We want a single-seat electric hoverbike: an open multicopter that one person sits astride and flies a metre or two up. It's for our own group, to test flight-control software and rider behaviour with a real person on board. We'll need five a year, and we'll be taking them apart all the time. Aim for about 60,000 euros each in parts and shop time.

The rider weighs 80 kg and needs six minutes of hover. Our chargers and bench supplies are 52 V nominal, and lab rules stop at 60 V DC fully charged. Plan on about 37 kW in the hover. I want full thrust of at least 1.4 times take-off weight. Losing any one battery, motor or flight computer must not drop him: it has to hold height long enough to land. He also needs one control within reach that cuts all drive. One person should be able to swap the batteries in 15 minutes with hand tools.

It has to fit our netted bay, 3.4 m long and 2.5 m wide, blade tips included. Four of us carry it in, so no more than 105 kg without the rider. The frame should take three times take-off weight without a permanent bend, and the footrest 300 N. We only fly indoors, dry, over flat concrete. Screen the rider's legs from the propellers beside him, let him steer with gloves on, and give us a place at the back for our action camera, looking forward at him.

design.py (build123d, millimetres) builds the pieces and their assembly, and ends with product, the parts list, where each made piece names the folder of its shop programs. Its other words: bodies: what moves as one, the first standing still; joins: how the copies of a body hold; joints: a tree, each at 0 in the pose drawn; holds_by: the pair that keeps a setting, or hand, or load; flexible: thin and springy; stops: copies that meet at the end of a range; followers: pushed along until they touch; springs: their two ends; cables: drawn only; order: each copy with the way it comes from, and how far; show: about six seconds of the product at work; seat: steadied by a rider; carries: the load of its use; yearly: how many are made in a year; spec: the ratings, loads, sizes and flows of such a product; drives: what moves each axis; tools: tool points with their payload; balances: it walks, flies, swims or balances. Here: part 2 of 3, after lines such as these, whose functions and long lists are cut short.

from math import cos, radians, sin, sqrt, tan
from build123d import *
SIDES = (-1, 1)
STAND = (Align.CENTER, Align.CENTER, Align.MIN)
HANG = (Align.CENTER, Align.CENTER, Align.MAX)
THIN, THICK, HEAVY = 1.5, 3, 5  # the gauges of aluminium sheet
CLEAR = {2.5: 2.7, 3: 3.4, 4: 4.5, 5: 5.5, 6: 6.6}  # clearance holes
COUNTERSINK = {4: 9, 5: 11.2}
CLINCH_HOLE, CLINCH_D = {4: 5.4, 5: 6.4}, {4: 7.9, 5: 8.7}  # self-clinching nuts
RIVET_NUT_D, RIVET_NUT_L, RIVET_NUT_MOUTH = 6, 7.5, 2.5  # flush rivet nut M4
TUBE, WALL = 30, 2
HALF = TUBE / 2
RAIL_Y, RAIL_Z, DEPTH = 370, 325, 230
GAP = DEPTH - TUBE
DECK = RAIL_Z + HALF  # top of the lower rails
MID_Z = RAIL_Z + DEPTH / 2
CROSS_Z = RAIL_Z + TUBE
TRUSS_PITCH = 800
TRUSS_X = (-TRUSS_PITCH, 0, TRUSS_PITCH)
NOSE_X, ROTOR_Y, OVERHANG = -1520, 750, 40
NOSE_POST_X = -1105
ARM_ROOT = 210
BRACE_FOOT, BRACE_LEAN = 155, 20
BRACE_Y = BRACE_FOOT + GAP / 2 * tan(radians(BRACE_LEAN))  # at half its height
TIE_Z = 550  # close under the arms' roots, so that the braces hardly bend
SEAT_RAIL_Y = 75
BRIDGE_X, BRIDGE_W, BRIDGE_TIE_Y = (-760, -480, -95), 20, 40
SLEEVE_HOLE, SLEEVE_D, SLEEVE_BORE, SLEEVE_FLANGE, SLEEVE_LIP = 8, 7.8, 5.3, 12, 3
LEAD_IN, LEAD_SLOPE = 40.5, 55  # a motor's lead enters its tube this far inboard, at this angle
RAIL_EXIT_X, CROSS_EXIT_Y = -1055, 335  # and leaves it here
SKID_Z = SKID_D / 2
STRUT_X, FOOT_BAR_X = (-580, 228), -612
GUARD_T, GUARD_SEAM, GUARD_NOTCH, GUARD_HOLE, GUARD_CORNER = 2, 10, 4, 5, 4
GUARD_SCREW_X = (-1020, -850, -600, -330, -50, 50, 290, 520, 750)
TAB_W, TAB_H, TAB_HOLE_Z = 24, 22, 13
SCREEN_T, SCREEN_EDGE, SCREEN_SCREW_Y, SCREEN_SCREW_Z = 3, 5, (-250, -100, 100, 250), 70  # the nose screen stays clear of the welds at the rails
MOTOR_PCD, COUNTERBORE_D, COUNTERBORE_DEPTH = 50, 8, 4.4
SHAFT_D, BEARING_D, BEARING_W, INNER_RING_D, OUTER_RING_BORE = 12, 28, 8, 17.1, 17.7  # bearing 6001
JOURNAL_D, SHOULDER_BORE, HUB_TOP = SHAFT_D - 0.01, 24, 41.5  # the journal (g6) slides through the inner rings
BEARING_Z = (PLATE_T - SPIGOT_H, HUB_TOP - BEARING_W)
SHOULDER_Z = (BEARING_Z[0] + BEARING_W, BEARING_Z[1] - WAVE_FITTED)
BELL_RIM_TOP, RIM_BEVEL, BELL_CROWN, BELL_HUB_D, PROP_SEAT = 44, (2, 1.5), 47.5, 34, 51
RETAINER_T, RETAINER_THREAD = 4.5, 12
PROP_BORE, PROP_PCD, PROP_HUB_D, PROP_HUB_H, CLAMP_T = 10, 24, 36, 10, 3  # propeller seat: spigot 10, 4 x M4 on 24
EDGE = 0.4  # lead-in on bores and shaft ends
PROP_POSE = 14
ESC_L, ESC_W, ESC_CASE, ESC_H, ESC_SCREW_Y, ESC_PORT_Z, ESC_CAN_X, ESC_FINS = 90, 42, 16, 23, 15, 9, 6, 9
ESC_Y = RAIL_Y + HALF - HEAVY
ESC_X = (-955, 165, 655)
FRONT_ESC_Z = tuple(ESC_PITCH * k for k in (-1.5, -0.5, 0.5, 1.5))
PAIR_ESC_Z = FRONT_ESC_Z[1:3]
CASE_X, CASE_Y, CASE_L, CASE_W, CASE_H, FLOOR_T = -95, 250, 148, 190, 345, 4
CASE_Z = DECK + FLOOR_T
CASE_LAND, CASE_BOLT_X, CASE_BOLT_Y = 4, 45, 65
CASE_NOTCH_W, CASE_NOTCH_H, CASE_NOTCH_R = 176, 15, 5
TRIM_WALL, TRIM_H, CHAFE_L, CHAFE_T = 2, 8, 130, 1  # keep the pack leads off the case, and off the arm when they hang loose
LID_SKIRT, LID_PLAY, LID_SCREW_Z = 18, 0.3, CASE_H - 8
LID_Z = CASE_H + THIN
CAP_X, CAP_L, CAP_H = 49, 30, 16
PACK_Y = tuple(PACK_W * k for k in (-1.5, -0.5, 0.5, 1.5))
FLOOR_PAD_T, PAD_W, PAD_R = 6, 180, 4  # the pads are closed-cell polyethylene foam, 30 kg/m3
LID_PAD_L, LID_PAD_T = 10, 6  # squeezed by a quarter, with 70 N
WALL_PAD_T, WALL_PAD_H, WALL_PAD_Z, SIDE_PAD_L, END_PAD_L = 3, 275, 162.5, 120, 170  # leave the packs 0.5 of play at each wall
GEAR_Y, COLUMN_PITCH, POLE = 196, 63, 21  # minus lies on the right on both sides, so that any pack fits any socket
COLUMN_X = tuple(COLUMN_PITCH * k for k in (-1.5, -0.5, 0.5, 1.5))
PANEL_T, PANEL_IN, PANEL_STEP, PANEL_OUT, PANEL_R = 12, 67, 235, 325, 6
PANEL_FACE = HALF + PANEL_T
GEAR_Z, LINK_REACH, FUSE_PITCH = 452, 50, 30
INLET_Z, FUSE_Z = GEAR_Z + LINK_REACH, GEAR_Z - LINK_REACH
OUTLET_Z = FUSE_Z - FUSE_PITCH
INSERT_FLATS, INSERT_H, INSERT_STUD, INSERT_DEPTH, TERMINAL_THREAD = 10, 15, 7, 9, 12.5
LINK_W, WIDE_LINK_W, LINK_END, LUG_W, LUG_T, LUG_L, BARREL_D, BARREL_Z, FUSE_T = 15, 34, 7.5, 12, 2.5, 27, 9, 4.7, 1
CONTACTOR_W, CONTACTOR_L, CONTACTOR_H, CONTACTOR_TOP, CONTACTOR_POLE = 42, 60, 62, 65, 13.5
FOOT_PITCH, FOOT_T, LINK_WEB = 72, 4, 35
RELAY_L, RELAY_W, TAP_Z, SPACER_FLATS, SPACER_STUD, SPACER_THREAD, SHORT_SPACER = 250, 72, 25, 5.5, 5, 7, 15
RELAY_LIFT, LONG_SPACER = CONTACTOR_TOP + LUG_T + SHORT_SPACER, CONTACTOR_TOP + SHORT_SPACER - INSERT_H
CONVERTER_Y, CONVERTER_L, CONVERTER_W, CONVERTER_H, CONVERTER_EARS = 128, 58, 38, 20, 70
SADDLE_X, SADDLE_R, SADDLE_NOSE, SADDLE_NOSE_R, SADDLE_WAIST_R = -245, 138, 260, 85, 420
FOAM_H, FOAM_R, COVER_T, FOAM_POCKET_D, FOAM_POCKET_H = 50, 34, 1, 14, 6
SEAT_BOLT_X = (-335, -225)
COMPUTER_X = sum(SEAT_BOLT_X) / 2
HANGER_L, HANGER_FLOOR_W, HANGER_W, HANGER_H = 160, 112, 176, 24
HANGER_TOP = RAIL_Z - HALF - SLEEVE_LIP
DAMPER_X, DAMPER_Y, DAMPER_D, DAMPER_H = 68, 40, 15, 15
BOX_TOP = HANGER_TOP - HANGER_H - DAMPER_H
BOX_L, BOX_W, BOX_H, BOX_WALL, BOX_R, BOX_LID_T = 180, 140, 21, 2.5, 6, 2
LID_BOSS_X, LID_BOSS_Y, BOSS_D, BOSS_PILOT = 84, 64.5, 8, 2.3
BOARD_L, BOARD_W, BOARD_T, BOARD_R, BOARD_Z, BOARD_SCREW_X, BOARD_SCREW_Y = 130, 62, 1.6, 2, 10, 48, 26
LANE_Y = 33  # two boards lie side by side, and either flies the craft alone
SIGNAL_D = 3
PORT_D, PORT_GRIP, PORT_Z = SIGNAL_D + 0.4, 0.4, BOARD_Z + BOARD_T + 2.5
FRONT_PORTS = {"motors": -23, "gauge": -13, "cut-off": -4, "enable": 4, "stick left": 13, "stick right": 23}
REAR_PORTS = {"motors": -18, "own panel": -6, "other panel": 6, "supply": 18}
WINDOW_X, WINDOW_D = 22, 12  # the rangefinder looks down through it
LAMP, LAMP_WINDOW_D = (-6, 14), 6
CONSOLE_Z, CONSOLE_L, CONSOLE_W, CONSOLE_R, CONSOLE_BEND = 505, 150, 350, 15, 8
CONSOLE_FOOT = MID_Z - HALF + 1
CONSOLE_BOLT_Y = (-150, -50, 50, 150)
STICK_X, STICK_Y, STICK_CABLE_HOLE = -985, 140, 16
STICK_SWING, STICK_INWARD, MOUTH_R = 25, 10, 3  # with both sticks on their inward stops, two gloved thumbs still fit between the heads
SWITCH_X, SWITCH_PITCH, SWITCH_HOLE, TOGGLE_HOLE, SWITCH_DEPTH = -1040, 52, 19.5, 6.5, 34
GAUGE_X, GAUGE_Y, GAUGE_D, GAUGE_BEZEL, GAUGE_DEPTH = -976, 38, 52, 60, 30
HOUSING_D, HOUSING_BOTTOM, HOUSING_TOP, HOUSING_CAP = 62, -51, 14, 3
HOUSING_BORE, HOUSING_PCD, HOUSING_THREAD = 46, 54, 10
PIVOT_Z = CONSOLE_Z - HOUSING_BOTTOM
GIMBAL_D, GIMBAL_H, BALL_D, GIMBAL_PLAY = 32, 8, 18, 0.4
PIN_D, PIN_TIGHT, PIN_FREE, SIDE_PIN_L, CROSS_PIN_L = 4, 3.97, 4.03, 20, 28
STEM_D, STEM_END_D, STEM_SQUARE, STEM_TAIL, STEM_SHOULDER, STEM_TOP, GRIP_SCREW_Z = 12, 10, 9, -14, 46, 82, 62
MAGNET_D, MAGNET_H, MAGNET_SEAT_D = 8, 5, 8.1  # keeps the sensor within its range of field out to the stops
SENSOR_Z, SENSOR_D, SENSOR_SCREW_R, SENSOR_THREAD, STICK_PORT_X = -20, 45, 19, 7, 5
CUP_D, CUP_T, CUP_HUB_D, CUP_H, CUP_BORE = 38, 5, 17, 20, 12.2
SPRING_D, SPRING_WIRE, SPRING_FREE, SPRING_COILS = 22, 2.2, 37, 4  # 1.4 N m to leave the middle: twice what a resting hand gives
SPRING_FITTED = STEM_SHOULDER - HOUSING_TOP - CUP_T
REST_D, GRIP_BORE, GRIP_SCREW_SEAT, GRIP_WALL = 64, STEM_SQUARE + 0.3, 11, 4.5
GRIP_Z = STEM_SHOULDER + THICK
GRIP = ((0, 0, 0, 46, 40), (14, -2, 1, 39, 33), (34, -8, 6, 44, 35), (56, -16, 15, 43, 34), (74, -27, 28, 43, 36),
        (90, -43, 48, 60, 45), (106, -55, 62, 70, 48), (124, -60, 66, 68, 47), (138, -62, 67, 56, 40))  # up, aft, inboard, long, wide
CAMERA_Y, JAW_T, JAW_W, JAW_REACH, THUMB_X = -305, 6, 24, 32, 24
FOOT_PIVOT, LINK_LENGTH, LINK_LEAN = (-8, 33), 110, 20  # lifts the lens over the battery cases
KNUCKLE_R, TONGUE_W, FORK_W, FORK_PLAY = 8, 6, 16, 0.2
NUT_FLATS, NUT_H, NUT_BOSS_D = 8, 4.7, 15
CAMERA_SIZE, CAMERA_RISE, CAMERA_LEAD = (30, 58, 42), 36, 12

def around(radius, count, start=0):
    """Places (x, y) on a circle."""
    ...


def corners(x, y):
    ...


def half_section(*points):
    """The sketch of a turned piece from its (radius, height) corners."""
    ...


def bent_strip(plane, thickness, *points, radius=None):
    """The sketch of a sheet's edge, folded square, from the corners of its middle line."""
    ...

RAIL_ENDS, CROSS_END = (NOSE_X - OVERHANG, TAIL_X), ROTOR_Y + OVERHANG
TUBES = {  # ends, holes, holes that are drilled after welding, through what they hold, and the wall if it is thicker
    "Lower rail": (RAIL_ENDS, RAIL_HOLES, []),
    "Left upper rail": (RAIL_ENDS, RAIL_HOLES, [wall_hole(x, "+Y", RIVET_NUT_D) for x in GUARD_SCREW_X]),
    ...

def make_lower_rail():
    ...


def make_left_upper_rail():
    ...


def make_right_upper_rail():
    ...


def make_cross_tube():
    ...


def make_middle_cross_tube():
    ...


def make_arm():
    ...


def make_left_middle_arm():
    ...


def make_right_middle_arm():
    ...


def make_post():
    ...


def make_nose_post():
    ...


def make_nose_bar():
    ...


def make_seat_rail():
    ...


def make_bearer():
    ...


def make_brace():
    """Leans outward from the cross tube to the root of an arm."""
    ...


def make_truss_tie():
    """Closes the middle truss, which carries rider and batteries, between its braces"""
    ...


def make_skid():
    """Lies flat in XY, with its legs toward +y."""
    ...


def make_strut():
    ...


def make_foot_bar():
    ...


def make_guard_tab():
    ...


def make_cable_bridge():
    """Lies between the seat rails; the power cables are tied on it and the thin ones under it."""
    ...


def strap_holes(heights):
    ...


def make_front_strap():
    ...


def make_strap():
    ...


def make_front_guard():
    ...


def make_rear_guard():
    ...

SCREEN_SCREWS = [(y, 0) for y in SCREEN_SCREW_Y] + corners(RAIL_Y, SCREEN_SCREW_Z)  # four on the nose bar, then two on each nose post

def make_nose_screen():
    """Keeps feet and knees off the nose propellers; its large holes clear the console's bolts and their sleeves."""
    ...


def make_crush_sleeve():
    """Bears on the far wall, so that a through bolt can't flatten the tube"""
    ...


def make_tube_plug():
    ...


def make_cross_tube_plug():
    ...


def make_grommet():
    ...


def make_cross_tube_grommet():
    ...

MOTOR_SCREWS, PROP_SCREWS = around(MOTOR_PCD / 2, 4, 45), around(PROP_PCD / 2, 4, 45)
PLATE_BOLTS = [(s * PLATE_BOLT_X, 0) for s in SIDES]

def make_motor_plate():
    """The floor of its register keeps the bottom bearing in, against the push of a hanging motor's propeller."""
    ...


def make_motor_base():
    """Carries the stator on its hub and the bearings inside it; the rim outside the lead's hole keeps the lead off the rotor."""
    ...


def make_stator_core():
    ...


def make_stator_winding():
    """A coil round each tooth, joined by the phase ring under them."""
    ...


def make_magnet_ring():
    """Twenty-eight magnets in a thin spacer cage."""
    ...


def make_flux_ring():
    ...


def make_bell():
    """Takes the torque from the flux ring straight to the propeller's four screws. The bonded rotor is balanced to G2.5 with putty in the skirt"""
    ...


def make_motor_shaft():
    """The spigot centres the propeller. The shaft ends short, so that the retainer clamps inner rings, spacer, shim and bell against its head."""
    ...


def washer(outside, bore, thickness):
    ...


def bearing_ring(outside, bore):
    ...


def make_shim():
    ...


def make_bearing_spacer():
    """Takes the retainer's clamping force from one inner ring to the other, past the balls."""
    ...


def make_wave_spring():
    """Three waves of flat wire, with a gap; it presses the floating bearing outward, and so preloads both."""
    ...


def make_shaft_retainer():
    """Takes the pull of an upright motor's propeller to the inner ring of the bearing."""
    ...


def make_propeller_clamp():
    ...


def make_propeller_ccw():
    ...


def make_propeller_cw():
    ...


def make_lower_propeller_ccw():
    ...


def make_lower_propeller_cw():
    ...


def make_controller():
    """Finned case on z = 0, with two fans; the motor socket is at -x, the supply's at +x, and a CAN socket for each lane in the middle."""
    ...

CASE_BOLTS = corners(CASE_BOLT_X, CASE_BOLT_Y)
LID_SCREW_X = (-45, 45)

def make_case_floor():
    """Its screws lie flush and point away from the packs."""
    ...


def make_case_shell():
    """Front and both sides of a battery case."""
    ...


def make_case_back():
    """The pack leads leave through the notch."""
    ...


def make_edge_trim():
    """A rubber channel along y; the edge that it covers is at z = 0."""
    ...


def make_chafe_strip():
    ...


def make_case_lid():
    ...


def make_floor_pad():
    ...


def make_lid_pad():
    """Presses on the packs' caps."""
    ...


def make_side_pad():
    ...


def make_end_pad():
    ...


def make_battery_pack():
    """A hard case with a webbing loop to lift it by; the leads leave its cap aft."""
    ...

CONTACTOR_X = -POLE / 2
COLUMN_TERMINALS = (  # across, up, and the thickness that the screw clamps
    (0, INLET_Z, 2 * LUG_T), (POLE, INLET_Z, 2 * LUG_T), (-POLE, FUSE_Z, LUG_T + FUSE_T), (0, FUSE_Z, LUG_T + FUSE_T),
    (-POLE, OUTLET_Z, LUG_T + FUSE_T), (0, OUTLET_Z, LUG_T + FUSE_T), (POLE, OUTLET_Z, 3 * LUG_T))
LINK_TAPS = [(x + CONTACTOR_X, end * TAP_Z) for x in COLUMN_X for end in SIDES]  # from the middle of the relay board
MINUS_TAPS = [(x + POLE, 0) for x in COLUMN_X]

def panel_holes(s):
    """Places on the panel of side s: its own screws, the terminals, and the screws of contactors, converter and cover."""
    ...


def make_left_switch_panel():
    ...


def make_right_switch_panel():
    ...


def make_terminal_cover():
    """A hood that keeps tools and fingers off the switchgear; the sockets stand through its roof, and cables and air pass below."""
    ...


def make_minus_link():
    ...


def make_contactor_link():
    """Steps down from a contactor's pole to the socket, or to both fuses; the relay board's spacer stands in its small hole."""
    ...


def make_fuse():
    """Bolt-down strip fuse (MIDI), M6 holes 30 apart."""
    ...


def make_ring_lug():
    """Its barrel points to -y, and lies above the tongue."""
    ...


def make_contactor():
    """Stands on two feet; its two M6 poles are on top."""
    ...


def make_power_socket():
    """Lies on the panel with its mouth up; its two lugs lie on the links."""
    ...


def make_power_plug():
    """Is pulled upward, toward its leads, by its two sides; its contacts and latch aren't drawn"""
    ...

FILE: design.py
def make_relay_board():
    """Stands on spacers that are its leads to the links, so that no thin wire lies ahead of a fuse."""
    return circuit_board(RELAY_L, RELAY_W, LINK_TAPS + MINUS_TAPS)


def make_converter():
    with BuildPart() as converter:
        with BuildSketch():
            SlotCenterToCenter(CONVERTER_EARS, 12, rotation=90)
            with GridLocations(0, CONVERTER_EARS, 1, 2):
                Circle(CLEAR[4] / 2, mode=Mode.SUBTRACT)
        extrude(amount=LUG_T)
        with BuildSketch():
            RectangleRounded(CONVERTER_W, CONVERTER_L, 3)
        extrude(amount=CONVERTER_H)
    return converter.part


# ---------------------------------------------------------------- saddle and flight computer

SEAT_BOLTS = [(x - SADDLE_X, s * SEAT_RAIL_Y) for x in SEAT_BOLT_X for s in SIDES]


def saddle_outline(grow=0, z=0):
    """The sketch of a round seat and a nose that lies on both seat rails, blended by a hollow waist for the thighs."""
    seat, nose = SADDLE_R + SADDLE_WAIST_R, SADDLE_NOSE_R + SADDLE_WAIST_R
    along = (seat**2 - nose**2 + SADDLE_NOSE**2) / (2 * SADDLE_NOSE)
    tip = Vector(-SADDLE_NOSE, 0)
    with BuildSketch(Plane.XY.offset(z)) as outline:
        with BuildLine():
            waists = [Vector(-along, s * sqrt(seat**2 - along**2)) for s in SIDES]
            hips = [w.normalized() * (SADDLE_R + grow) for w in waists]
            knees = [tip + (w - tip).normalized() * (SADDLE_NOSE_R + grow) for w in waists]
            ThreePointArc(hips[0], (SADDLE_R + grow, 0), hips[1])
            ThreePointArc(knees[0], tip - Vector(SADDLE_NOSE_R + grow, 0), knees[1])
            for s, hip, knee in zip(SIDES, hips, knees):
                RadiusArc(hip, knee, -s * (grow - SADDLE_WAIST_R))
        make_face()
    return outline.sketch


def make_saddle_pan():
    with BuildPart() as pan:
        extrude(saddle_outline(), THICK, dir=(0, 0, 1))
        with Locations(*SEAT_BOLTS):
            Hole(CLINCH_HOLE[5] / 2)
    return pan.part


def cushion(grow, bottom):
    with BuildPart() as pad:
        extrude(saddle_outline(grow, bottom), FOAM_H + grow - bottom, dir=(0, 0, 1))
        fillet(pad.edges().group_by(Axis.Z)[-1], FOAM_R + grow)
    return pad.part


def make_saddle_foam():
    with BuildPart() as foam:
        add(cushion(0, 0))
        with Locations(*SEAT_BOLTS):
            Cylinder(FOAM_POCKET_D / 2, FOAM_POCKET_H, align=STAND, mode=Mode.SUBTRACT)
    return foam.part


def make_saddle_cover():
    """Stretched over the foam and down round the edge of the pan."""
    with BuildPart() as cover:
        add(cushion(COVER_T, -THICK))
        add(cushion(0, -THICK), mode=Mode.SUBTRACT)
    return cover.part


HANGER_BOLTS = [(x - COMPUTER_X, s * SEAT_RAIL_Y) for x in SEAT_BOLT_X for s in SIDES]
HANGER_HALF = (((HANGER_FLOOR_W - THIN) / 2, THIN / 2), ((HANGER_FLOOR_W - THIN) / 2, HANGER_H - THIN / 2), (HANGER_W / 2, HANGER_H - THIN / 2))
HANGER_FOLDS = [(s * y, z) for s in SIDES for y, z in HANGER_HALF[::s]]
DAMPERS, LID_BOSSES, BOARD_SCREWS = corners(DAMPER_X, DAMPER_Y), corners(LID_BOSS_X, LID_BOSS_Y), corners(BOARD_SCREW_X, BOARD_SCREW_Y)
LANES = (LANE_Y, -LANE_Y)  # the left and the right board, in the case
BOARD_BOSSES = [(x, lane + y) for lane in LANES for x, y in BOARD_SCREWS]
CABLE_SLOTS = [[lane + y for lane in LANES for y in ports.values()] for ports in (FRONT_PORTS, REAR_PORTS)]


def make_computer_hanger():
    """A hat section under the seat rails; the computer hangs from its floor."""
    with BuildPart() as hanger:
        extrude(bent_strip(Plane.YZ, THIN, *HANGER_FOLDS), HANGER_L / 2, both=True)
        with Locations(*HANGER_BOLTS):
            Hole(CLEAR[5] / 2)
        with Locations(*DAMPERS):
            Hole(CLEAR[4] / 2)
    return hanger.part


def make_damper():
    with BuildPart() as damper:
        Cylinder(DAMPER_D / 2, DAMPER_H, align=STAND)
        for z, end in ((0, STAND), (DAMPER_H, HANG)):
            with Locations((0, 0, z)):
                Cylinder(4 / 2, 6, align=end, mode=Mode.SUBTRACT)
    return damper.part


def make_computer_case():
    """Hangs with its open side down."""
    with BuildPart() as case:
        with BuildSketch():
            RectangleRounded(BOX_L, BOX_W, BOX_R)
        extrude(amount=BOX_H)
        with BuildSketch(Plane.XY.offset(BOX_WALL)):
            RectangleRounded(BOX_L - 2 * BOX_WALL, BOX_W - 2 * BOX_WALL, BOX_R - BOX_WALL)
        extrude(amount=BOX_H, mode=Mode.SUBTRACT)
        for places, top in ((LID_BOSSES, BOX_H), (BOARD_BOSSES, BOARD_Z)):
            with Locations(*places):
                Cylinder(BOSS_D / 2, top, align=STAND)
            with Locations(*[(x, y, top) for x, y in places]):
                Cylinder(BOSS_PILOT / 2, min(top - 1.5, 10), align=HANG, mode=Mode.SUBTRACT)
        with Locations(*DAMPERS):
            Hole(CLEAR[4] / 2)
        for s, slots in zip(SIDES, CABLE_SLOTS):
            with BuildSketch(Plane.YZ.offset(s * BOX_L / 2)):
                for y in slots:
                    SlotCenterPoint((y, BOX_H), (y, PORT_Z), PORT_D)
            extrude(amount=-s * BOX_WALL, mode=Mode.SUBTRACT)
    return case.part


def make_computer_lid():
    """Its tongues close the cable slots and grip the cables."""
    with BuildPart() as lid:
        with BuildSketch():
            RectangleRounded(BOX_L, BOX_W, BOX_R)
            with Locations(*LID_BOSSES):
                Circle(CLEAR[3] / 2, mode=Mode.SUBTRACT)
            with Locations(*[(WINDOW_X, lane) for lane in LANES]):
                Circle(WINDOW_D / 2, mode=Mode.SUBTRACT)
            with Locations(*[(LAMP[0], lane + LAMP[1]) for lane in LANES]):
                Circle(LAMP_WINDOW_D / 2, mode=Mode.SUBTRACT)
        extrude(amount=BOX_LID_T)
        with Locations(*[(s * (BOX_L - BOX_WALL) / 2, y) for s, slots in zip(SIDES, CABLE_SLOTS) for y in slots]):
            Box(BOX_WALL, PORT_D - 0.6, BOX_H - PORT_Z + PORT_D / 2 - SIGNAL_D + PORT_GRIP, align=HANG)
    return lid.part


def circuit_board(length, width, screws):
    with BuildPart() as board:
        with BuildSketch():
            RectangleRounded(length, width, BOARD_R)
            with Locations(*screws):
                Circle(3.2 / 2, mode=Mode.SUBTRACT)
        extrude(amount=BOARD_T)
    return board.part


def make_flight_board():
    return circuit_board(BOARD_L, BOARD_W, BOARD_SCREWS)


# ---------------------------------------------------------------- console and sticks

CONSOLE_X = NOSE_POST_X + HALF
CONSOLE_FOLDS = ((CONSOLE_X + HEAVY / 2, CONSOLE_FOOT), (CONSOLE_X + HEAVY / 2, CONSOLE_Z - HEAVY / 2), (CONSOLE_X + CONSOLE_L, CONSOLE_Z - HEAVY / 2))
HOUSING_SCREWS, SENSOR_SCREWS = around(HOUSING_PCD / 2, 4, 45), around(SENSOR_SCREW_R, 2, 90)
CONSOLE_HOLES = [  # in the deck: x, y, diameter
    *[(STICK_X + x, s * STICK_Y + y, HEAVY) for s in SIDES for x, y in HOUSING_SCREWS],
    *[(STICK_X, s * STICK_Y, STICK_CABLE_HOLE) for s in SIDES], *[(GAUGE_X, s * GAUGE_Y, GAUGE_D + 0.5) for s in SIDES],
    (SWITCH_X, -SWITCH_PITCH, SWITCH_HOLE), (SWITCH_X, 0, SWITCH_HOLE), (SWITCH_X, SWITCH_PITCH, TOGGLE_HOLE)]


def make_console():
    """Thick enough for a rider who braces himself against the sticks' stops."""
    with BuildPart() as console:
        extrude(bent_strip(Plane.XZ, HEAVY, *CONSOLE_FOLDS, radius=CONSOLE_BEND), CONSOLE_W / 2, both=True)
        fillet(console.edges().filter_by(Axis.Z).group_by(Axis.X)[-1], CONSOLE_R)
        for x, y, d in CONSOLE_HOLES:
            with Locations((x, y, CONSOLE_Z)):
                Hole(d / 2, HEAVY)
        with Locations(*[Plane((CONSOLE_X, y, MID_Z), z_dir=(-1, 0, 0)) for y in CONSOLE_BOLT_Y]):
            Hole(CLINCH_HOLE[5] / 2, HEAVY)
    return console.part


def stem_reach(z, swing):
    """How far from the axis the stem's side lies at that height and swing."""
    return z * tan(radians(swing)) + STEM_D / 2 / cos(radians(swing))


GIMBAL_BORE, HOUSING_ROOF = GIMBAL_D + GIMBAL_PLAY, HOUSING_TOP - HOUSING_CAP


def make_stick_housing():
    """Its mouth is the stem's stop: a cone with a flat toward +y, which faces the other stick."""
    rim, low, high = HOUSING_D / 2, HOUSING_ROOF - MOUTH_R, HOUSING_TOP + MOUTH_R
    with BuildPart(mode=Mode.PRIVATE) as mouth:
        revolve(half_section((0, low), (stem_reach(low, STICK_SWING), low), (stem_reach(high, STICK_SWING), high), (0, high)))
        split(bisect_by=Plane((0, stem_reach(0, STICK_INWARD), 0), z_dir=Vector(0, 1, 0).rotate(Axis.X, -STICK_INWARD)), keep=Keep.BOTTOM)
        fillet(mouth.edges().filter_by(lambda edge: edge.center().Y > 1 and low + 1 < edge.center().Z < high - 1), MOUTH_R)
    with BuildPart() as housing:
        revolve(half_section(
            (HOUSING_BORE / 2, HOUSING_BOTTOM), (rim, HOUSING_BOTTOM), (rim, HOUSING_TOP - 1), (rim - 1, HOUSING_TOP), (0, HOUSING_TOP),
            (0, HOUSING_ROOF), (GIMBAL_BORE / 2, HOUSING_ROOF), (GIMBAL_BORE / 2, SENSOR_Z), (HOUSING_BORE / 2, SENSOR_Z)))
        add(mouth.part, mode=Mode.SUBTRACT)
        Cylinder(PIN_TIGHT / 2, 2 * HOUSING_D, rotation=(0, 90, 0), mode=Mode.SUBTRACT)
        with Locations(*[(x, y, HOUSING_BOTTOM) for x, y in HOUSING_SCREWS]):
            Cylinder(4 / 2, HOUSING_THREAD, align=STAND, mode=Mode.SUBTRACT)
        with Locations(*[(x, y, SENSOR_Z) for x, y in SENSOR_SCREWS]):
            Cylinder(2.5 / 2, SENSOR_THREAD, align=STAND, mode=Mode.SUBTRACT)
    return housing.part


def make_gimbal_ring():
    """Its outside is a ball, so that it swings in a plain bore."""
    with BuildPart() as ring:
        Sphere(GIMBAL_D / 2)
        Box(2 * GIMBAL_D, 2 * GIMBAL_D, GIMBAL_H, mode=Mode.INTERSECT)
        Hole((BALL_D + GIMBAL_PLAY) / 2)
        for turn in ((0, 90, 0), (90, 0, 0)):
            Cylinder(PIN_FREE / 2, 2 * GIMBAL_D, rotation=turn, mode=Mode.SUBTRACT)
    return ring.part


def make_stick_stem():
    """Its square takes the twist of the cranked grip."""
    end, side = STEM_END_D / 2, STEM_D / 2
    with BuildPart() as stem:
        revolve(half_section((0, STEM_TAIL), (end, STEM_TAIL), (end, 0), (side, 0), (side, STEM_TOP - 1), (side - 1, STEM_TOP), (0, STEM_TOP)))
        with BuildSketch(Plane.XY.offset(STEM_SHOULDER)):
            Circle(STEM_D)
            Rectangle(STEM_SQUARE, STEM_SQUARE, mode=Mode.SUBTRACT)
        extrude(amount=STEM_TOP, mode=Mode.SUBTRACT)
        Sphere(BALL_D / 2)
        Cylinder(PIN_TIGHT / 2, 2 * BALL_D, rotation=(90, 0, 0), mode=Mode.SUBTRACT)
        with Locations((0, 0, GRIP_SCREW_Z)):
            Cylinder(4 / 2, 2 * STEM_D, rotation=(90, 0, 0), mode=Mode.SUBTRACT)
        with Locations((0, 0, STEM_TAIL)):
            Cylinder(MAGNET_SEAT_D / 2, MAGNET_H, align=STAND, mode=Mode.SUBTRACT)
    return stem.part


def make_centring_cup():
    """Tips on its rim and climbs the stem against the spring when the stick is moved."""
    with BuildPart() as cup:
        Cylinder(CUP_D / 2, CUP_T, align=STAND)
        Cylinder(CUP_HUB_D / 2, CUP_H, align=STAND)
        Hole(CUP_BORE / 2)
    return cup.part


def make_centring_spring():
    return washer(SPRING_D, SPRING_D - 2 * SPRING_WIRE, SPRING_FITTED)


def make_hand_rest():
    with BuildPart() as rest:
        with BuildSketch():
            Circle(REST_D / 2)
            RectangleRounded(GRIP_BORE, GRIP_BORE, 1, mode=Mode.SUBTRACT)
        extrude(amount=THICK)
    return rest.part


def grip(inboard):
    """Hollow above the stem; it leans forward and toward the other hand, and is screwed on from its outer side."""
    with BuildPart() as handle:
        for rows, wall, mode in ((GRIP, 0, Mode.ADD), (GRIP[2:], GRIP_WALL, Mode.SUBTRACT)):
            for up, aft, across, long, wide in rows:
                with BuildSketch(Plane.XY.offset(min(up, GRIP[-1][0] - wall))):
                    with Locations((aft, inboard * across)):
                        RectangleRounded(long - 2 * wall, wide - 2 * wall, 0.4 * wide - wall)
            loft(mode=mode)
        Box(GRIP_BORE, GRIP_BORE, GRIP[2][0] + 1, align=STAND, mode=Mode.SUBTRACT)
        with Locations(Plane((0, -inboard * GRIP_SCREW_SEAT, GRIP_SCREW_Z - GRIP_Z), z_dir=(0, -inboard, 0))):
            Cylinder(COUNTERBORE_D / 2, GRIP_SCREW_SEAT, align=STAND, mode=Mode.SUBTRACT)
            Cylinder(CLEAR[4] / 2, GRIP_SCREW_SEAT + STEM_END_D / 2 + 1, align=HANG, mode=Mode.SUBTRACT)
    return handle.part


def make_left_grip():
    return grip(1)


def make_right_grip():
    return grip(-1)


def make_stick_board():
    with BuildPart() as board:
        Cylinder(SENSOR_D / 2, BOARD_T, align=STAND)
        with Locations(*SENSOR_SCREWS):
            Hole(CLEAR[2.5] / 2)
    return board.part


def panel_switch():
    """The threaded barrel and bezel of a 19 mm panel switch; the panel's face is z = 0."""
    with BuildPart() as switch:
        revolve(half_section((0, -SWITCH_DEPTH), (8, -SWITCH_DEPTH), (8, -14), (9.5, -14), (9.5, 0), (12, 0), (12, 2), (10.5, 4), (0, 4)))
    return switch.part


def make_key_switch():
    with BuildPart() as switch:
        add(panel_switch())
        with BuildSketch(Plane.XZ):
            with Locations((0, 8)):
                Rectangle(7, 10)
            with Locations((0, 20)):
                RectangleRounded(22, 18, 6)
        extrude(amount=1.2, both=True)
    return switch.part


def make_cut_off_button():
    """A latching mushroom inside a guard collar."""
    with BuildPart() as switch:
        add(panel_switch())
        revolve(half_section((0, 4), (7, 4), (7, 14), (14, 14), (14, 19), (10, 22), (0, 23)))
        revolve(half_section((10, 1), (19, 1), (19, 22), (17, 22), (17, 3), (10, 3)))
    return switch.part


def make_enable_switch():
    with BuildPart() as switch:
        with Locations((0, 0, -HEAVY)):
            Box(13, 13, 10, align=HANG)
            Cylinder(3, 9, align=STAND)
        with Locations((0, 0, -HEAVY - 10)), GridLocations(0, 6, 1, 2):
            Box(10, 0.8, 5, align=HANG)
        revolve(half_section((0, 4), (1.35, 4), (1.6, 13.5), (1, 14.6), (0, 14.8)))
    return switch.part


def make_gauge():
    """Shows the charge of its bank's weakest pack; lamp and sounder warn of a low or hot pack, a lost motor or a lost lane."""
    body, bezel = GAUGE_D / 2, GAUGE_BEZEL / 2
    with BuildPart() as gauge:
        revolve(half_section((0, -GAUGE_DEPTH), (body - 2, -GAUGE_DEPTH), (body - 2, -18), (body, -18), (body, 0), (bezel, 0), (bezel, 2), (bezel - 2, 4),
                             (body - 1, 4), (body - 2, 2.5), (0, 2.5)))
    return gauge.part


# ---------------------------------------------------------------- camera

def make_camera_clamp():
    """Slips over the arm from the front; the thumb screw draws its jaws shut behind it, and a pocket keeps its nut from turning."""
    with BuildPart() as clamp:
        with BuildSketch(Plane.XZ):
            with Locations((-HALF - JAW_T, 0)):
                outline = Rectangle(HALF + JAW_T + JAW_REACH, TUBE + 2 * JAW_T, align=(Align.MIN, Align.CENTER))
            fillet(outline.vertices(), 3)
            with Locations((-HALF, 0)):
                Rectangle(2 * JAW_REACH, TUBE, align=(Align.MIN, Align.CENTER), mode=Mode.SUBTRACT)
        extrude(amount=JAW_W / 2, both=True)
        with BuildSketch(Plane.XZ):
            with Locations(FOOT_PIVOT):
                Circle(KNUCKLE_R)
                Rectangle(2 * KNUCKLE_R, FOOT_PIVOT[1] - HALF - 1, align=(Align.CENTER, Align.MAX))
                Circle(CLEAR[5] / 2, mode=Mode.SUBTRACT)
        extrude(amount=TONGUE_W / 2, both=True)
        with Locations((THUMB_X, 0, -HALF)):
            Cylinder(NUT_BOSS_D / 2, JAW_T + NUT_H, align=HANG)
            Hole(CLEAR[5] / 2)
        with BuildSketch(Plane.XY.offset(-HALF - JAW_T)):
            with Locations((THUMB_X, 0)):
                RegularPolygon((NUT_FLATS + 0.2) / 2, 6, major_radius=False)
        extrude(amount=-NUT_H, mode=Mode.SUBTRACT)
    return clamp.part


def make_camera_link():
    """A fork at each end, along z."""
    with BuildPart() as link:
        with BuildSketch(Plane.XZ):
            SlotCenterPoint((0, LINK_LENGTH / 2), (0, 0), 2 * KNUCKLE_R)
            with Locations((0, 0), (0, LINK_LENGTH)):
                Circle(CLEAR[5] / 2, mode=Mode.SUBTRACT)
        extrude(amount=FORK_W / 2, both=True)
        with Locations((0, 0, 0), (0, 0, LINK_LENGTH)):
            Box(4 * KNUCKLE_R, TONGUE_W + FORK_PLAY, 3.5 * KNUCKLE_R, mode=Mode.SUBTRACT)
    return link.part


def make_camera():
    """Its lug is at the origin, and it looks forward."""
    with BuildPart() as camera:
        with Locations((-CAMERA_LEAD, 0, CAMERA_RISE)):
            Box(*CAMERA_SIZE)
        fillet(camera.edges(), 5)
        with Locations(Plane((-CAMERA_LEAD - CAMERA_SIZE[0] / 2, -12, CAMERA_RISE + 4), z_dir=(-1, 0, 0))):
            Cylinder(12, 6, align=STAND)
        with BuildSketch(Plane.XZ):
            Circle(KNUCKLE_R)
            Rectangle(2 * KNUCKLE_R, CAMERA_RISE, align=(Align.CENTER, Align.MIN))
            Circle(CLEAR[5] / 2, mode=Mode.SUBTRACT)
        extrude(amount=TONGUE_W / 2, both=True)
    return camera.part


def make_thumb_screw():
    with BuildPart() as screw:
        revolve(half_section((0, -50), (2.5, -50), (2.5, 0), (5.5, 0), (5.5, 22), (7.5, 28), (7.5, 48), (6, 50), (0, 50)))
    return screw.part


# ---------------------------------------------------------------- standard parts

KEY = {2.5: 2, 3: 2.5, 4: 3, 5: 4, 6: 5}


def socket_screw(d, length, head, key):
    """head: the (radius, height) corners from the shank to the top."""
    top = head[-1][1]
    with BuildPart() as screw:
        revolve(half_section((0, -length), (0.4 * d, -length), (d / 2, 0.1 * d - length), *head, (0, top)))
        with BuildSketch(Plane.XY.offset(top)):
            RegularPolygon(key / 2, 6, major_radius=False)
        extrude(amount=-0.4 * d, mode=Mode.SUBTRACT)
    return screw.part


def cap_screw(d, length):
    r = {2.5: 4.5, 3: 5.5, 4: 7, 5: 8.5}[d] / 2
    return socket_screw(d, length, ((d / 2, 0), (r, 0), (r, 0.9 * d), (0.9 * r, d)), KEY[d])


def button_screw(d, length):
    r = 0.95 * d
    return socket_screw(d, length, ((d / 2, 0), (r, 0), (r, 0.1 * d), (0.8 * r, 0.33 * d), (0.42 * r, 0.55 * d)), {4: 2.5, 5: 3}[d])


def countersunk_screw(d, length):
    r = COUNTERSINK[d] / 2
    return socket_screw(d, length, ((d / 2, d / 2 - r), (r, 0)), {4: 2.5, 5: 3}[d])


SPRUNG_L, SPRUNG_WASHER = 14.5, 1.5


def make_terminal_screw():
    """M6 x 16 with a captive conical spring washer, drawn pressed flat."""
    return socket_screw(6, SPRUNG_L, ((3, 0), (6.25, 0), (6.25, SPRUNG_WASHER), (5, SPRUNG_WASHER), (5, SPRUNG_WASHER + 5.4), (4.5, SPRUNG_WASHER + 6)), KEY[6])


def pillar(d, flats, height, stud, depth):
    """A hexagon standing on its shoulder, with a stud below and a tapped hole on top."""
    with BuildPart() as post:
        with BuildSketch():
            RegularPolygon(flats / 2, 6, major_radius=False)
        extrude(amount=height)
        Cylinder(d / 2, stud, align=HANG)
        with Locations((0, 0, height)):
            Hole(d / 2, depth)
    return post.part


def tapping_screw(d, length):
    r, top = 0.95 * d, 0.83 * d
    with BuildPart() as screw:
        revolve(half_section((0, -length), (0.1 * d, -length), (d / 2, 0.8 * d - length), (d / 2, 0), (r, 0), (r, 0.48 * d), (0.65 * r, top), (0, top)))
        with BuildSketch(Plane.XY.offset(top)):
            Rectangle(d, 0.2 * d)
            Rectangle(0.2 * d, d)
        extrude(amount=-top / 2, mode=Mode.SUBTRACT)
    return screw.part


def hexagon_nut(d, flats, height):
    with BuildPart() as nut:
        with BuildSketch():
            RegularPolygon(flats / 2, 6, major_radius=False)
            Circle(d / 2, mode=Mode.SUBTRACT)
        extrude(amount=height)
    return nut.part


def lock_nut():
    with BuildPart() as nut:
        add(hexagon_nut(5, NUT_FLATS, NUT_H))
        Cylinder(7.5 / 2, 6.2, align=STAND)
        Hole(5 / 2)
    return nut.part


def clinch_nut(d):
    with BuildPart() as nut:
        Cylinder(CLINCH_D[d] / 2, 2, align=STAND)
        Cylinder(CLINCH_HOLE[d] / 2, 0.9, align=HANG)
        Hole(d / 2)
    return nut.part


def make_rivet_nut():
    """As long as it is once set; its flush head and the bulge behind the wall aren't drawn"""
    with BuildPart() as nut:
        Cylinder(RIVET_NUT_D / 2, RIVET_NUT_L, align=HANG)
        Hole(4 / 2)
        Hole(CLEAR[4] / 2, RIVET_NUT_MOUTH)
    return nut.part


def pin(d, length, edge):
    with BuildPart() as dowel:
        Cylinder(d / 2, length, align=STAND)
        chamfer(dowel.edges().filter_by(GeomType.CIRCLE), edge)
    return dowel.part


# ---------------------------------------------------------------- places

def frame_at(origin, x_dir, z_dir):
    return Location(Plane(origin, x_dir=x_dir, z_dir=z_dir))


UP, DOWN, AFT, FORE = (0, 0, 1), (0, 0, -1), (1, 0, 0), (-1, 0, 0)
FLIP = Rot(180, 0, 0)
LEVELS = ("lower", "upper")
SIDE_NAME = {-1: "left", 1: "right"}
# Stations: row, side, x, y, middle of the lower tube, the way inboard, and the upper rotor's hand
STATIONS = [("nose", s, NOSE_X, s * RAIL_Y, RAIL_Z, AFT, s) for s in SIDES] + [
    (row, s, x, s * ROTOR_Y, CROSS_Z, (0, -s, 0), hand * s) for row, x, hand in zip(("front", "middle", "rear"), TRUSS_X, (-1, 1, -1)) for s in SIDES]
ROTORS = [f"{row} {SIDE_NAME[s]} {level}" for row, s, *_ in STATIONS for level in LEVELS]
MOUNTS = [frame_at((x, y, z + HALF + k * GAP), inboard, (UP, DOWN)[k]) for _, _, x, y, z, inboard, _ in STATIONS for k in (0, 1)]
HANDS = [way * station[-1] for station in STATIONS for way in (-1, 1)]
POSED = [frame_at(m.position, Vector(1, 0, 0).rotate(Axis.Z, hand * PROP_POSE), m.z_axis.direction) for m, hand in zip(MOUNTS, HANDS)]
PROPS = [Pos((m * Pos(0, 0, PROP_SEAT + PROP_HUB_H / 2)).position) * Rot(0, 0, hand * PROP_POSE) for m, hand in zip(MOUNTS, HANDS)]
EXITS = [m * Pos(RAIL_EXIT_X - NOSE_X if k < 4 else ROTOR_Y - CROSS_EXIT_Y, 0, 0) for k, m in enumerate(MOUNTS)]
LEAD_HOLES = [(m * Pos(LEAD_IN, 0, 0), way_out) for m, way_out in zip(MOUNTS, EXITS)]
ON_THICK_TUBE = [2 * k for k, (row, *_) in enumerate(STATIONS) if row in ("front", "rear")]  # these stations' lower motors
GROMMETS = {"Grommet": [k for k in range(len(MOUNTS)) if k not in ON_THICK_TUBE], "Cross tube grommet": ON_THICK_TUBE}


def controller_place(row, s, level):
    """The four in the front bay share a strap; the motor's socket faces the tube that its lead comes from."""
    x, z, supply_end = {"nose": (ESC_X[0], FRONT_ESC_Z[3 * level], AFT), "front": (ESC_X[0], FRONT_ESC_Z[1 + level], FORE),
                        "middle": (ESC_X[1], PAIR_ESC_Z[level], AFT), "rear": (ESC_X[2], PAIR_ESC_Z[level], FORE)}[row]
    return frame_at((x, s * ESC_Y, MID_Z + z), supply_end, (0, -s, 0))


CONTROLLERS = [controller_place(row, s, level) for row, s, *_ in STATIONS for level in (0, 1)]
BANKS = [Pos(CASE_X, s * CASE_Y, CASE_Z) for s in SIDES]
LIDS = [bank * Pos(0, 0, LID_Z) for bank in BANKS]
STICKS = [Pos(STICK_X, s * STICK_Y, PIVOT_Z) for s in SIDES]
SADDLE = Pos(SADDLE_X, 0, DECK + THICK)
HANGER = Pos(COMPUTER_X, 0, HANGER_TOP - HANGER_H)
COMPUTER = Pos(COMPUTER_X, 0, BOX_TOP) * FLIP
CAMERA_CLAMP = Pos(TRUSS_PITCH, CAMERA_Y, CROSS_Z + DEPTH)
CAMERA_LINK = CAMERA_CLAMP * Pos(FOOT_PIVOT[0], 0, FOOT_PIVOT[1]) * Rot(0, -LINK_LEAN, 0)
KNUCKLES = [Pos((CAMERA_LINK * Pos(0, 0, z)).position) for z in (0, LINK_LENGTH)]


def on_panel(y, z, lift=0):
    return frame_at((PANEL_FACE + lift, y, z), (0, 1, 0), AFT)


COLUMNS = [s * GEAR_Y + x for s in SIDES for x in COLUMN_X]
SOCKETS = [on_panel(y + POLE / 2, INLET_Z) for y in COLUMNS]
CONTACTORS = [on_panel(y + CONTACTOR_X, GEAR_Z) for y in COLUMNS]
RELAY_BOARDS = [on_panel(s * GEAR_Y, GEAR_Z, RELAY_LIFT) for s in SIDES]
CONVERTERS = [on_panel(s * CONVERTER_Y, GEAR_Z, -PANEL_T) * Rot(0, 180, 0) for s in SIDES]  # on the panels' front
# A column's lugs: plus and minus to the controller behind, then to the one ahead; the two on the minus link lie back to back
LUGS = [[on_panel(y - POLE, OUTLET_Z, INSERT_H), on_panel(y + POLE, OUTLET_Z, INSERT_H + 2 * LUG_T) * Rot(0, 180, 0),
         on_panel(y, OUTLET_Z, INSERT_H), on_panel(y + POLE, OUTLET_Z, INSERT_H + 2 * LUG_T)] for y in COLUMNS]
PANEL_SCREWS, TERMINALS, CONTACTOR_SCREWS, _, COVER_SCREWS = (left + right for left, right in zip(*map(panel_holes, SIDES)))
FLOOR_SCREWS = [bank * Pos(x, y, 0) for bank in BANKS for x, y in CASE_BOLTS]
LID_SCREWS = [bank * frame_at((x, s * CASE_W / 2, LID_SCREW_Z), AFT, (0, s, 0)) for bank in BANKS for s in SIDES for x in LID_SCREW_X]
# Through bolts: z = 0 is the wall that the sleeve enters, and +z points out of the tube
MOTOR_BOLTS = [m * Pos(x, y, -TUBE) * FLIP for m in MOUNTS for x, y in PLATE_BOLTS]
CONSOLE_BOLTS = [frame_at((NOSE_POST_X - HALF, y, MID_Z), UP, FORE) for y in CONSOLE_BOLT_Y]
SADDLE_BOLTS = [SADDLE * Pos(x, y, -THICK - TUBE) * FLIP for x, y in SEAT_BOLTS]
BOLTS = MOTOR_BOLTS + CONSOLE_BOLTS + SADDLE_BOLTS
TUBE_ENDS = [  # the tube, the middle of its open end, and the way out
    *[(f"Lower rail-{k + 1}", (x, s * RAIL_Y, RAIL_Z), way) for k, s in enumerate(SIDES) for x, way in zip(RAIL_ENDS, (FORE, AFT))],
    *[(f"{SIDE_NAME[s].title()} upper rail-1", (x, s * RAIL_Y, RAIL_Z + DEPTH), way) for s in SIDES for x, way in zip(RAIL_ENDS, (FORE, AFT))],
    *[(f"Seat rail-{k + 1}", (x, s * SEAT_RAIL_Y, RAIL_Z), way) for k, s in enumerate(SIDES) for x, way in zip(TUBES["Seat rail"][0], (FORE, AFT))],
    *[("Middle cross tube-1", (0, s * CROSS_END, CROSS_Z), (0, s, 0)) for s in SIDES],
    *[(tube, (x, s * y, CROSS_Z + DEPTH), (0, s * way, 0))
      for tube, (x, s) in zip(("Arm-1", "Arm-2", "Left middle arm-1", "Right middle arm-1", "Arm-3", "Arm-4"), [(x, s) for x in TRUSS_X for s in SIDES])
      for y, way in ((ARM_ROOT, -1), (CROSS_END, 1))]]
CROSS_TUBE_ENDS = [(f"Cross tube-{k + 1}", (x, s * CROSS_END, CROSS_Z), (0, s, 0)) for k, x in enumerate(TRUSS_X[::2]) for s in SIDES]
TUBE_PLUGS = {"Tube plug": TUBE_ENDS, "Cross tube plug": CROSS_TUBE_ENDS}


def outside(s, x, z, lift=0):
    """On the outer face of the rails, +z pointing outward and +y up."""
    return frame_at((x, s * (RAIL_Y + HALF + lift), z), (-s, 0, 0), (0, s, 0))


def on_nose(y, z, lift=0):
    """On the front face of the nose posts and bar, +z pointing forward and +y up; z is from the bar's middle."""
    return frame_at((NOSE_POST_X - HALF - lift, y, MID_Z + z), (0, -1, 0), FORE)


if __name__ == "__main__":
    lower_rail, cross_tube, arm, post, nose_post, brace = make_lower_rail(), make_cross_tube(), make_arm(), make_post(), make_nose_post(), make_brace()
    seat_rail, bearer, skid, strut, tab = make_seat_rail(), make_bearer(), make_skid(), make_strut(), make_guard_tab()
    front_strap, strap, front_guard, rear_guard = make_front_strap(), make_strap(), make_front_guard(), make_rear_guard()
    sleeve, tube_plug, grommet, bridge, rivet_nut = make_crush_sleeve(), make_tube_plug(), make_grommet(), make_cable_bridge(), make_rivet_nut()
    cross_tube_plug, cross_tube_grommet = make_cross_tube_plug(), make_cross_tube_grommet()
    clinch_m4, clinch_m5, insert = clinch_nut(4), clinch_nut(5), pillar(6, INSERT_FLATS, INSERT_H, INSERT_STUD, TERMINAL_THREAD)
    short_spacer, long_spacer = (pillar(3, SPACER_FLATS, height, SPACER_STUD, SPACER_THREAD) for height in (SHORT_SPACER, LONG_SPACER))
    plate, base, core, winding, magnets = make_motor_plate(), make_motor_base(), make_stator_core(), make_stator_winding(), make_magnet_ring()

    flux_ring, bell, shaft, shim, retainer = make_flux_ring(), make_bell(), make_motor_shaft(), make_shim(), make_shaft_retainer()
    inner_ring, outer_ring = bearing_ring(INNER_RING_D, SHAFT_D), bearing_ring(BEARING_D, OUTER_RING_BORE)
    spacer, wave_spring, lower_ccw, lower_cw = make_bearing_spacer(), make_wave_spring(), make_lower_propeller_ccw(), make_lower_propeller_cw()
    prop_ccw, prop_cw, prop_clamp, controller = make_propeller_ccw(), make_propeller_cw(), make_propeller_clamp(), make_controller()
    case_floor, case_shell, case_back, case_lid = make_case_floor(), make_case_shell(), make_case_back(), make_case_lid()
    floor_pad, lid_pad, side_pad, end_pad = make_floor_pad(), make_lid_pad(), make_side_pad(), make_end_pad()
    pack, trim, chafe_strip, link, cover = make_battery_pack(), make_edge_trim(), make_chafe_strip(), make_minus_link(), make_terminal_cover()
    fuse, contactor, socket, plug, converter, damper = make_fuse(), make_contactor(), make_power_socket(), make_power_plug(), make_converter(), make_damper()
    wide_link, lug, terminal_screw, relay_board, flight_board = make_contactor_link(), make_ring_lug(), make_terminal_screw(), make_relay_board(), make_flight_board()
    gauge, gauge_nut = make_gauge(), washer(GAUGE_BEZEL + 2, GAUGE_D, 8)
    housing, gimbal_ring, stem, cup, spring = make_stick_housing(), make_gimbal_ring(), make_stick_stem(), make_centring_cup(), make_centring_spring()
    hand_rest, stick_board, magnet = make_hand_rest(), make_stick_board(), pin(MAGNET_D, MAGNET_H, 0.2)
    side_pin, cross_pin, switch_nut, nut = pin(PIN_D, SIDE_PIN_L, EDGE), pin(PIN_D, CROSS_PIN_L, EDGE), hexagon_nut(19, 24, 3), lock_nut()
    bolt, m5x12, m5x25, m3x6, m3x10, m3x20, m2_5x6 = (cap_screw(*size) for size in ((5, 40), (5, 12), (5, 25), (3, 6), (3, 10), (3, 20), (2.5, 6)))
    m4x10, m4x12, m4x16, m4x20 = (cap_screw(4, length) for length in (10, 12, 16, 20))
    m4x6, tab_screw, guard_screw = (button_screw(4, length) for length in (6, 8, 10))
    retainer_screw, floor_screw, plastic_screw = countersunk_screw(5, 12), countersunk_screw(4, 12), tapping_screw(2.9, 9.5)
    lean = radians(BRACE_LEAN)

    assembly = Compound(children=[
        *[Pos(0, s * RAIL_Y, SKID_Z) * Rot(90, 0, 0) * skid for s in SIDES],  # Skid
        frame_at((FOOT_BAR_X, 0, SKID_Z), (0, 1, 0), AFT) * make_foot_bar(),  # Foot bar-1
        *[frame_at((x, s * RAIL_Y, SKID_Z), UP, AFT) * strut for s in SIDES for x in STRUT_X],  # Strut
        *[Pos(0, s * RAIL_Y, RAIL_Z) * lower_rail for s in SIDES],  # Lower rail
        Pos(0, -RAIL_Y, RAIL_Z + DEPTH) * FLIP * make_left_upper_rail(),  # Left upper rail-1
        Pos(0, RAIL_Y, RAIL_Z + DEPTH) * FLIP * make_right_upper_rail(),  # Right upper rail-1
        *[frame_at((x, 0, CROSS_Z), (0, 1, 0), UP) * cross_tube for x in TRUSS_X[::2]],  # Cross tube
        frame_at((0, 0, CROSS_Z), (0, 1, 0), UP) * make_middle_cross_tube(),  # Middle cross tube-1
        *[frame_at((x, 0, CROSS_Z + DEPTH), (0, s, 0), DOWN) * arm for x in TRUSS_X[::2] for s in SIDES],  # Arm
        frame_at((0, 0, CROSS_Z + DEPTH), (0, -1, 0), DOWN) * make_left_middle_arm(),  # Left middle arm-1
        frame_at((0, 0, CROSS_Z + DEPTH), (0, 1, 0), DOWN) * make_right_middle_arm(),  # Right middle arm-1
        *[frame_at((x, s * RAIL_Y, MID_Z + HALF), UP, (0, -s, 0)) * post for x in TRUSS_X for s in SIDES],  # Post
        *[frame_at((x, s * BRACE_Y, MID_Z + TUBE), (0, s * sin(lean), cos(lean)), (-s, 0, 0)) * brace for x in TRUSS_X for s in SIDES],  # Brace
        frame_at((0, 0, TIE_Z), (0, 1, 0), AFT) * make_truss_tie(),  # Truss tie-1
        *[frame_at((NOSE_POST_X, s * RAIL_Y, MID_Z), UP, AFT) * nose_post for s in SIDES],  # Nose post
        frame_at((NOSE_POST_X, 0, MID_Z), (0, 1, 0), AFT) * make_nose_bar(),  # Nose bar-1
        *[Pos(0, s * SEAT_RAIL_Y, RAIL_Z) * seat_rail for s in SIDES],  # Seat rail
        *[frame_at((CASE_X + a * CASE_BOLT_X, 0, RAIL_Z), (0, s, 0), UP) * bearer for s in SIDES for a in SIDES],  # Bearer
        *[Pos(x, 0, RAIL_Z - HALF) * bridge for x in BRIDGE_X],  # Cable bridge
        *[outside(s, ESC_X[0], MID_Z, -HEAVY) * front_strap for s in SIDES],  # Front strap
        *[outside(s, x, MID_Z, -HEAVY) * strap for s in SIDES for x in ESC_X[1:]],  # Strap
        *[outside(s, x, DECK, -HEAVY) * tab for s in SIDES for x in GUARD_SCREW_X],  # Guard tab
        *[Pos(0, s * (RAIL_Y + HALF + GUARD_T / 2) + GUARD_T / 2, 0) * Rot(90, 0, 0) * front_guard for s in SIDES],  # Front guard
        *[Pos(0, s * (RAIL_Y + HALF + GUARD_T / 2) + GUARD_T / 2, 0) * Rot(90, 0, 0) * rear_guard for s in SIDES],  # Rear guard
        on_nose(0, 0) * make_nose_screen(),  # Nose screen-1
        *[outside(s, x, RAIL_Z + DEPTH) * rivet_nut for s in SIDES for x in GUARD_SCREW_X],  # Guard nut
        *[on_nose(y, z) * rivet_nut for y, z in SCREEN_SCREWS],  # Guard nut
        *[outside(s, x, RAIL_Z + DEPTH, GUARD_T) * guard_screw for s in SIDES for x in GUARD_SCREW_X],  # Guard screw
        *[on_nose(y, z, SCREEN_T) * guard_screw for y, z in SCREEN_SCREWS],  # Guard screw
        *[outside(s, x, DECK + TAB_HOLE_Z, GUARD_T) * tab_screw for s in SIDES for x in GUARD_SCREW_X],  # Tab screw
        *[frame_at(end, UP, way) * tube_plug for _, end, way in TUBE_ENDS],  # Tube plug
        *[frame_at(end, UP, way) * cross_tube_plug for _, end, way in CROSS_TUBE_ENDS],  # Cross tube plug
        *[place * grommet for k in GROMMETS["Grommet"] for place in LEAD_HOLES[k]],  # Grommet
        *[place * cross_tube_grommet for k in GROMMETS["Cross tube grommet"] for place in LEAD_HOLES[k]],  # Cross tube grommet
        *[place * sleeve for place in BOLTS],  # Crush sleeve
        *[place * Pos(0, 0, SLEEVE_LIP + THIN * (place in SADDLE_BOLTS)) * bolt for place in BOLTS],  # Through bolt
        *[place * Pos(0, 0, -TUBE - (HEAVY if place in CONSOLE_BOLTS else THICK)) * FLIP * clinch_m5 for place in BOLTS[len(MOTOR_BOLTS):]],  # Clinch nut

        *[m * plate for m in MOUNTS],  # Motor plate
        *[m * base for m in MOUNTS],  # Motor base
        *[m * Pos(x, y, COUNTERBORE_DEPTH) * FLIP * m4x10 for m in MOUNTS for x, y in MOTOR_SCREWS],  # Motor screw
        *[m * core for m in MOUNTS],  # Stator core
        *[m * winding for m in MOUNTS],  # Stator winding
        *[m * Pos(0, 0, z) * outer_ring for m in MOUNTS for z in BEARING_Z],  # Bearing outer ring
        *[m * Pos(0, 0, z) * inner_ring for m in POSED for z in BEARING_Z],  # Bearing inner ring
        *[m * Pos(0, 0, SHOULDER_Z[1]) * wave_spring for m in MOUNTS],  # Wave spring
        *[m * Pos(0, 0, SHOULDER_Z[0]) * spacer for m in POSED],  # Bearing spacer
        *[m * shaft for m in POSED],  # Motor shaft
        *[m * Pos(0, 0, HUB_TOP) * shim for m in POSED],  # Shim
        *[m * bell for m in POSED],  # Bell
        *[m * flux_ring for m in POSED],  # Flux ring
        *[m * magnets for m in POSED],  # Magnet ring
        *[m * Pos(0, 0, BEARING_Z[0] - RETAINER_T) * FLIP * retainer for m in POSED],  # Shaft retainer
        *[m * Pos(0, 0, BEARING_Z[0] - RETAINER_T) * FLIP * retainer_screw for m in POSED],  # Retainer screw
        *[place * prop_ccw for place, hand in zip(PROPS[1::2], HANDS[1::2]) if hand > 0],  # Propeller CCW
        *[place * prop_cw for place, hand in zip(PROPS[1::2], HANDS[1::2]) if hand < 0],  # Propeller CW
        *[place * lower_ccw for place, hand in zip(PROPS[::2], HANDS[::2]) if hand > 0],  # Lower propeller CCW
        *[place * lower_cw for place, hand in zip(PROPS[::2], HANDS[::2]) if hand < 0],  # Lower propeller CW
        *[m * Pos(0, 0, PROP_SEAT + PROP_HUB_H) * prop_clamp for m in POSED],  # Propeller clamp
        *[m * Pos(x, y, PROP_SEAT + PROP_HUB_H + CLAMP_T) * m4x20 for m in POSED for x, y in PROP_SCREWS],  # Propeller screw
        *[place * controller for place in CONTROLLERS],  # Controller
        *[place * Pos(x, y, ESC_CASE) * m3x20 for place in CONTROLLERS for x, y in strap_holes([0])],  # Controller screw

        *[bank * Pos(0, 0, -FLOOR_T) * case_floor for bank in BANKS],  # Case floor
        *[place * Pos(0, 0, -FLOOR_T) * rivet_nut for place in FLOOR_SCREWS],  # Floor nut
        *[place * floor_screw for place in FLOOR_SCREWS],  # Floor screw
        *[bank * case_shell for bank in BANKS],  # Case shell
        *[bank * frame_at((CASE_L / 2 - THIN, 0, 0), (0, 1, 0), AFT) * case_back for bank in BANKS],  # Case back
        *[bank * floor_pad for bank in BANKS],  # Floor pad
        *[bank * frame_at((0, s * (CASE_W / 2 - THIN), WALL_PAD_Z), UP, (0, -s, 0)) * side_pad for bank in BANKS for s in SIDES],  # Side pad
        *[bank * frame_at((s * (CASE_L / 2 - THIN), 0, WALL_PAD_Z), UP, (-s, 0, 0)) * end_pad for bank in BANKS for s in SIDES],  # End pad
        *[bank * Pos(0, y, FLOOR_PAD_T) * pack for bank in BANKS for y in PACK_Y],  # Battery pack
        *[lid * Pos(CAP_X, 0, -LID_PAD_T) * lid_pad for lid in LIDS],  # Lid pad
        *[lid * case_lid for lid in LIDS],  # Case lid
        *[place * Pos(0, 0, -THIN) * FLIP * clinch_m4 for place in LID_SCREWS],  # Case nut
        *[place * Pos(0, 0, LID_PLAY + THIN) * m4x6 for place in LID_SCREWS],  # Case screw
        *[bank * Pos((CASE_L - THIN) / 2, 0, CASE_H - CASE_NOTCH_H) * trim for bank in BANKS],  # Edge trim
        *[Pos(0, s * (ARM_ROOT + CHAFE_L / 2), CROSS_Z + DEPTH + HALF) * chafe_strip for s in SIDES],  # Chafe strip
        on_panel(0, 0, -PANEL_T) * make_left_switch_panel(),  # Left switch panel-1
        on_panel(0, 0, -PANEL_T) * make_right_switch_panel(),  # Right switch panel-1
        *[on_panel(y, z, -PANEL_T) * rivet_nut for y, z in PANEL_SCREWS],  # Panel nut
        *[on_panel(y, z) * m4x20 for y, z in PANEL_SCREWS],  # Panel screw
        *[on_panel(y, z) * insert for y, z in TERMINALS],  # Terminal insert
        *[place * socket for place in SOCKETS],  # Power socket
        *[place * plug for place in SOCKETS],  # Power plug
        *[place * contactor for place in CONTACTORS],  # Contactor
        *[on_panel(y, z, FOOT_T) * m5x12 for y, z in CONTACTOR_SCREWS],  # Contactor screw
        *[place * Rot(0, 0, turn) * wide_link for place in CONTACTORS for turn in (0, 180)],  # Contactor link
        *[on_panel(y + POLE, INLET_Z, INSERT_H) * link for y in COLUMNS],  # Minus link
        *[on_panel(y + dy, FUSE_Z, INSERT_H + LUG_T) * fuse for y in COLUMNS for dy in (-POLE, 0)],  # Fuse
        *[place * lug for column in LUGS for place in column],  # Ring lug
        *[on_panel(y + dy, z, INSERT_H + stack) * terminal_screw for y in COLUMNS for dy, z, stack in COLUMN_TERMINALS],  # Terminal screw
        *[place * Pos(0, end * CONTACTOR_POLE, CONTACTOR_TOP + LUG_T) * terminal_screw for place in CONTACTORS for end in SIDES],  # Terminal screw
        *[board * Pos(x, y, -SHORT_SPACER) * short_spacer for board in RELAY_BOARDS for x, y in LINK_TAPS],  # Short spacer
        *[board * Pos(x, y, -LONG_SPACER) * long_spacer for board in RELAY_BOARDS for x, y in MINUS_TAPS],  # Long spacer
        *[board * relay_board for board in RELAY_BOARDS],  # Relay board
        *[board * Pos(x, y, BOARD_T) * m3x6 for board in RELAY_BOARDS for x, y in LINK_TAPS + MINUS_TAPS],  # Relay board screw
        *[on_panel(s * GEAR_Y, 0) * cover for s in SIDES],  # Terminal cover
        *[on_panel(y, z, THICK) * m3x10 for y, z in COVER_SCREWS],  # Cover screw
        *[place * converter for place in CONVERTERS],  # Converter
        *[place * Pos(0, end * CONVERTER_EARS / 2, LUG_T) * m4x10 for place in CONVERTERS for end in SIDES],  # Converter screw

        SADDLE * Pos(0, 0, -THICK) * make_saddle_pan(),  # Saddle pan-1
        SADDLE * make_saddle_foam(),  # Saddle foam-1
        SADDLE * make_saddle_cover(),  # Saddle cover-1
        HANGER * make_computer_hanger(),  # Computer hanger-1
        *[HANGER * Pos(x, y, -DAMPER_H) * damper for x, y in DAMPERS],  # Damper
        *[place * Pos(x, y, z) * m4x6 for place, z in ((HANGER, THIN), (COMPUTER, BOX_WALL)) for x, y in DAMPERS],  # Damper screw
        COMPUTER * make_computer_case(),  # Computer case-1
        *[COMPUTER * Pos(0, lane, BOARD_Z) * flight_board for lane in LANES],  # Flight board
        *[COMPUTER * Pos(x, y, BOARD_Z + BOARD_T) * plastic_screw for x, y in BOARD_BOSSES],  # Board screw
        COMPUTER * Pos(0, 0, BOX_H) * make_computer_lid(),  # Computer lid-1
        *[COMPUTER * Pos(x, y, BOX_H + BOX_LID_T) * plastic_screw for x, y in LID_BOSSES],  # Computer lid screw

        make_console(),  # Console-1
        Pos(SWITCH_X, -SWITCH_PITCH, CONSOLE_Z) * make_key_switch(),  # Key switch-1
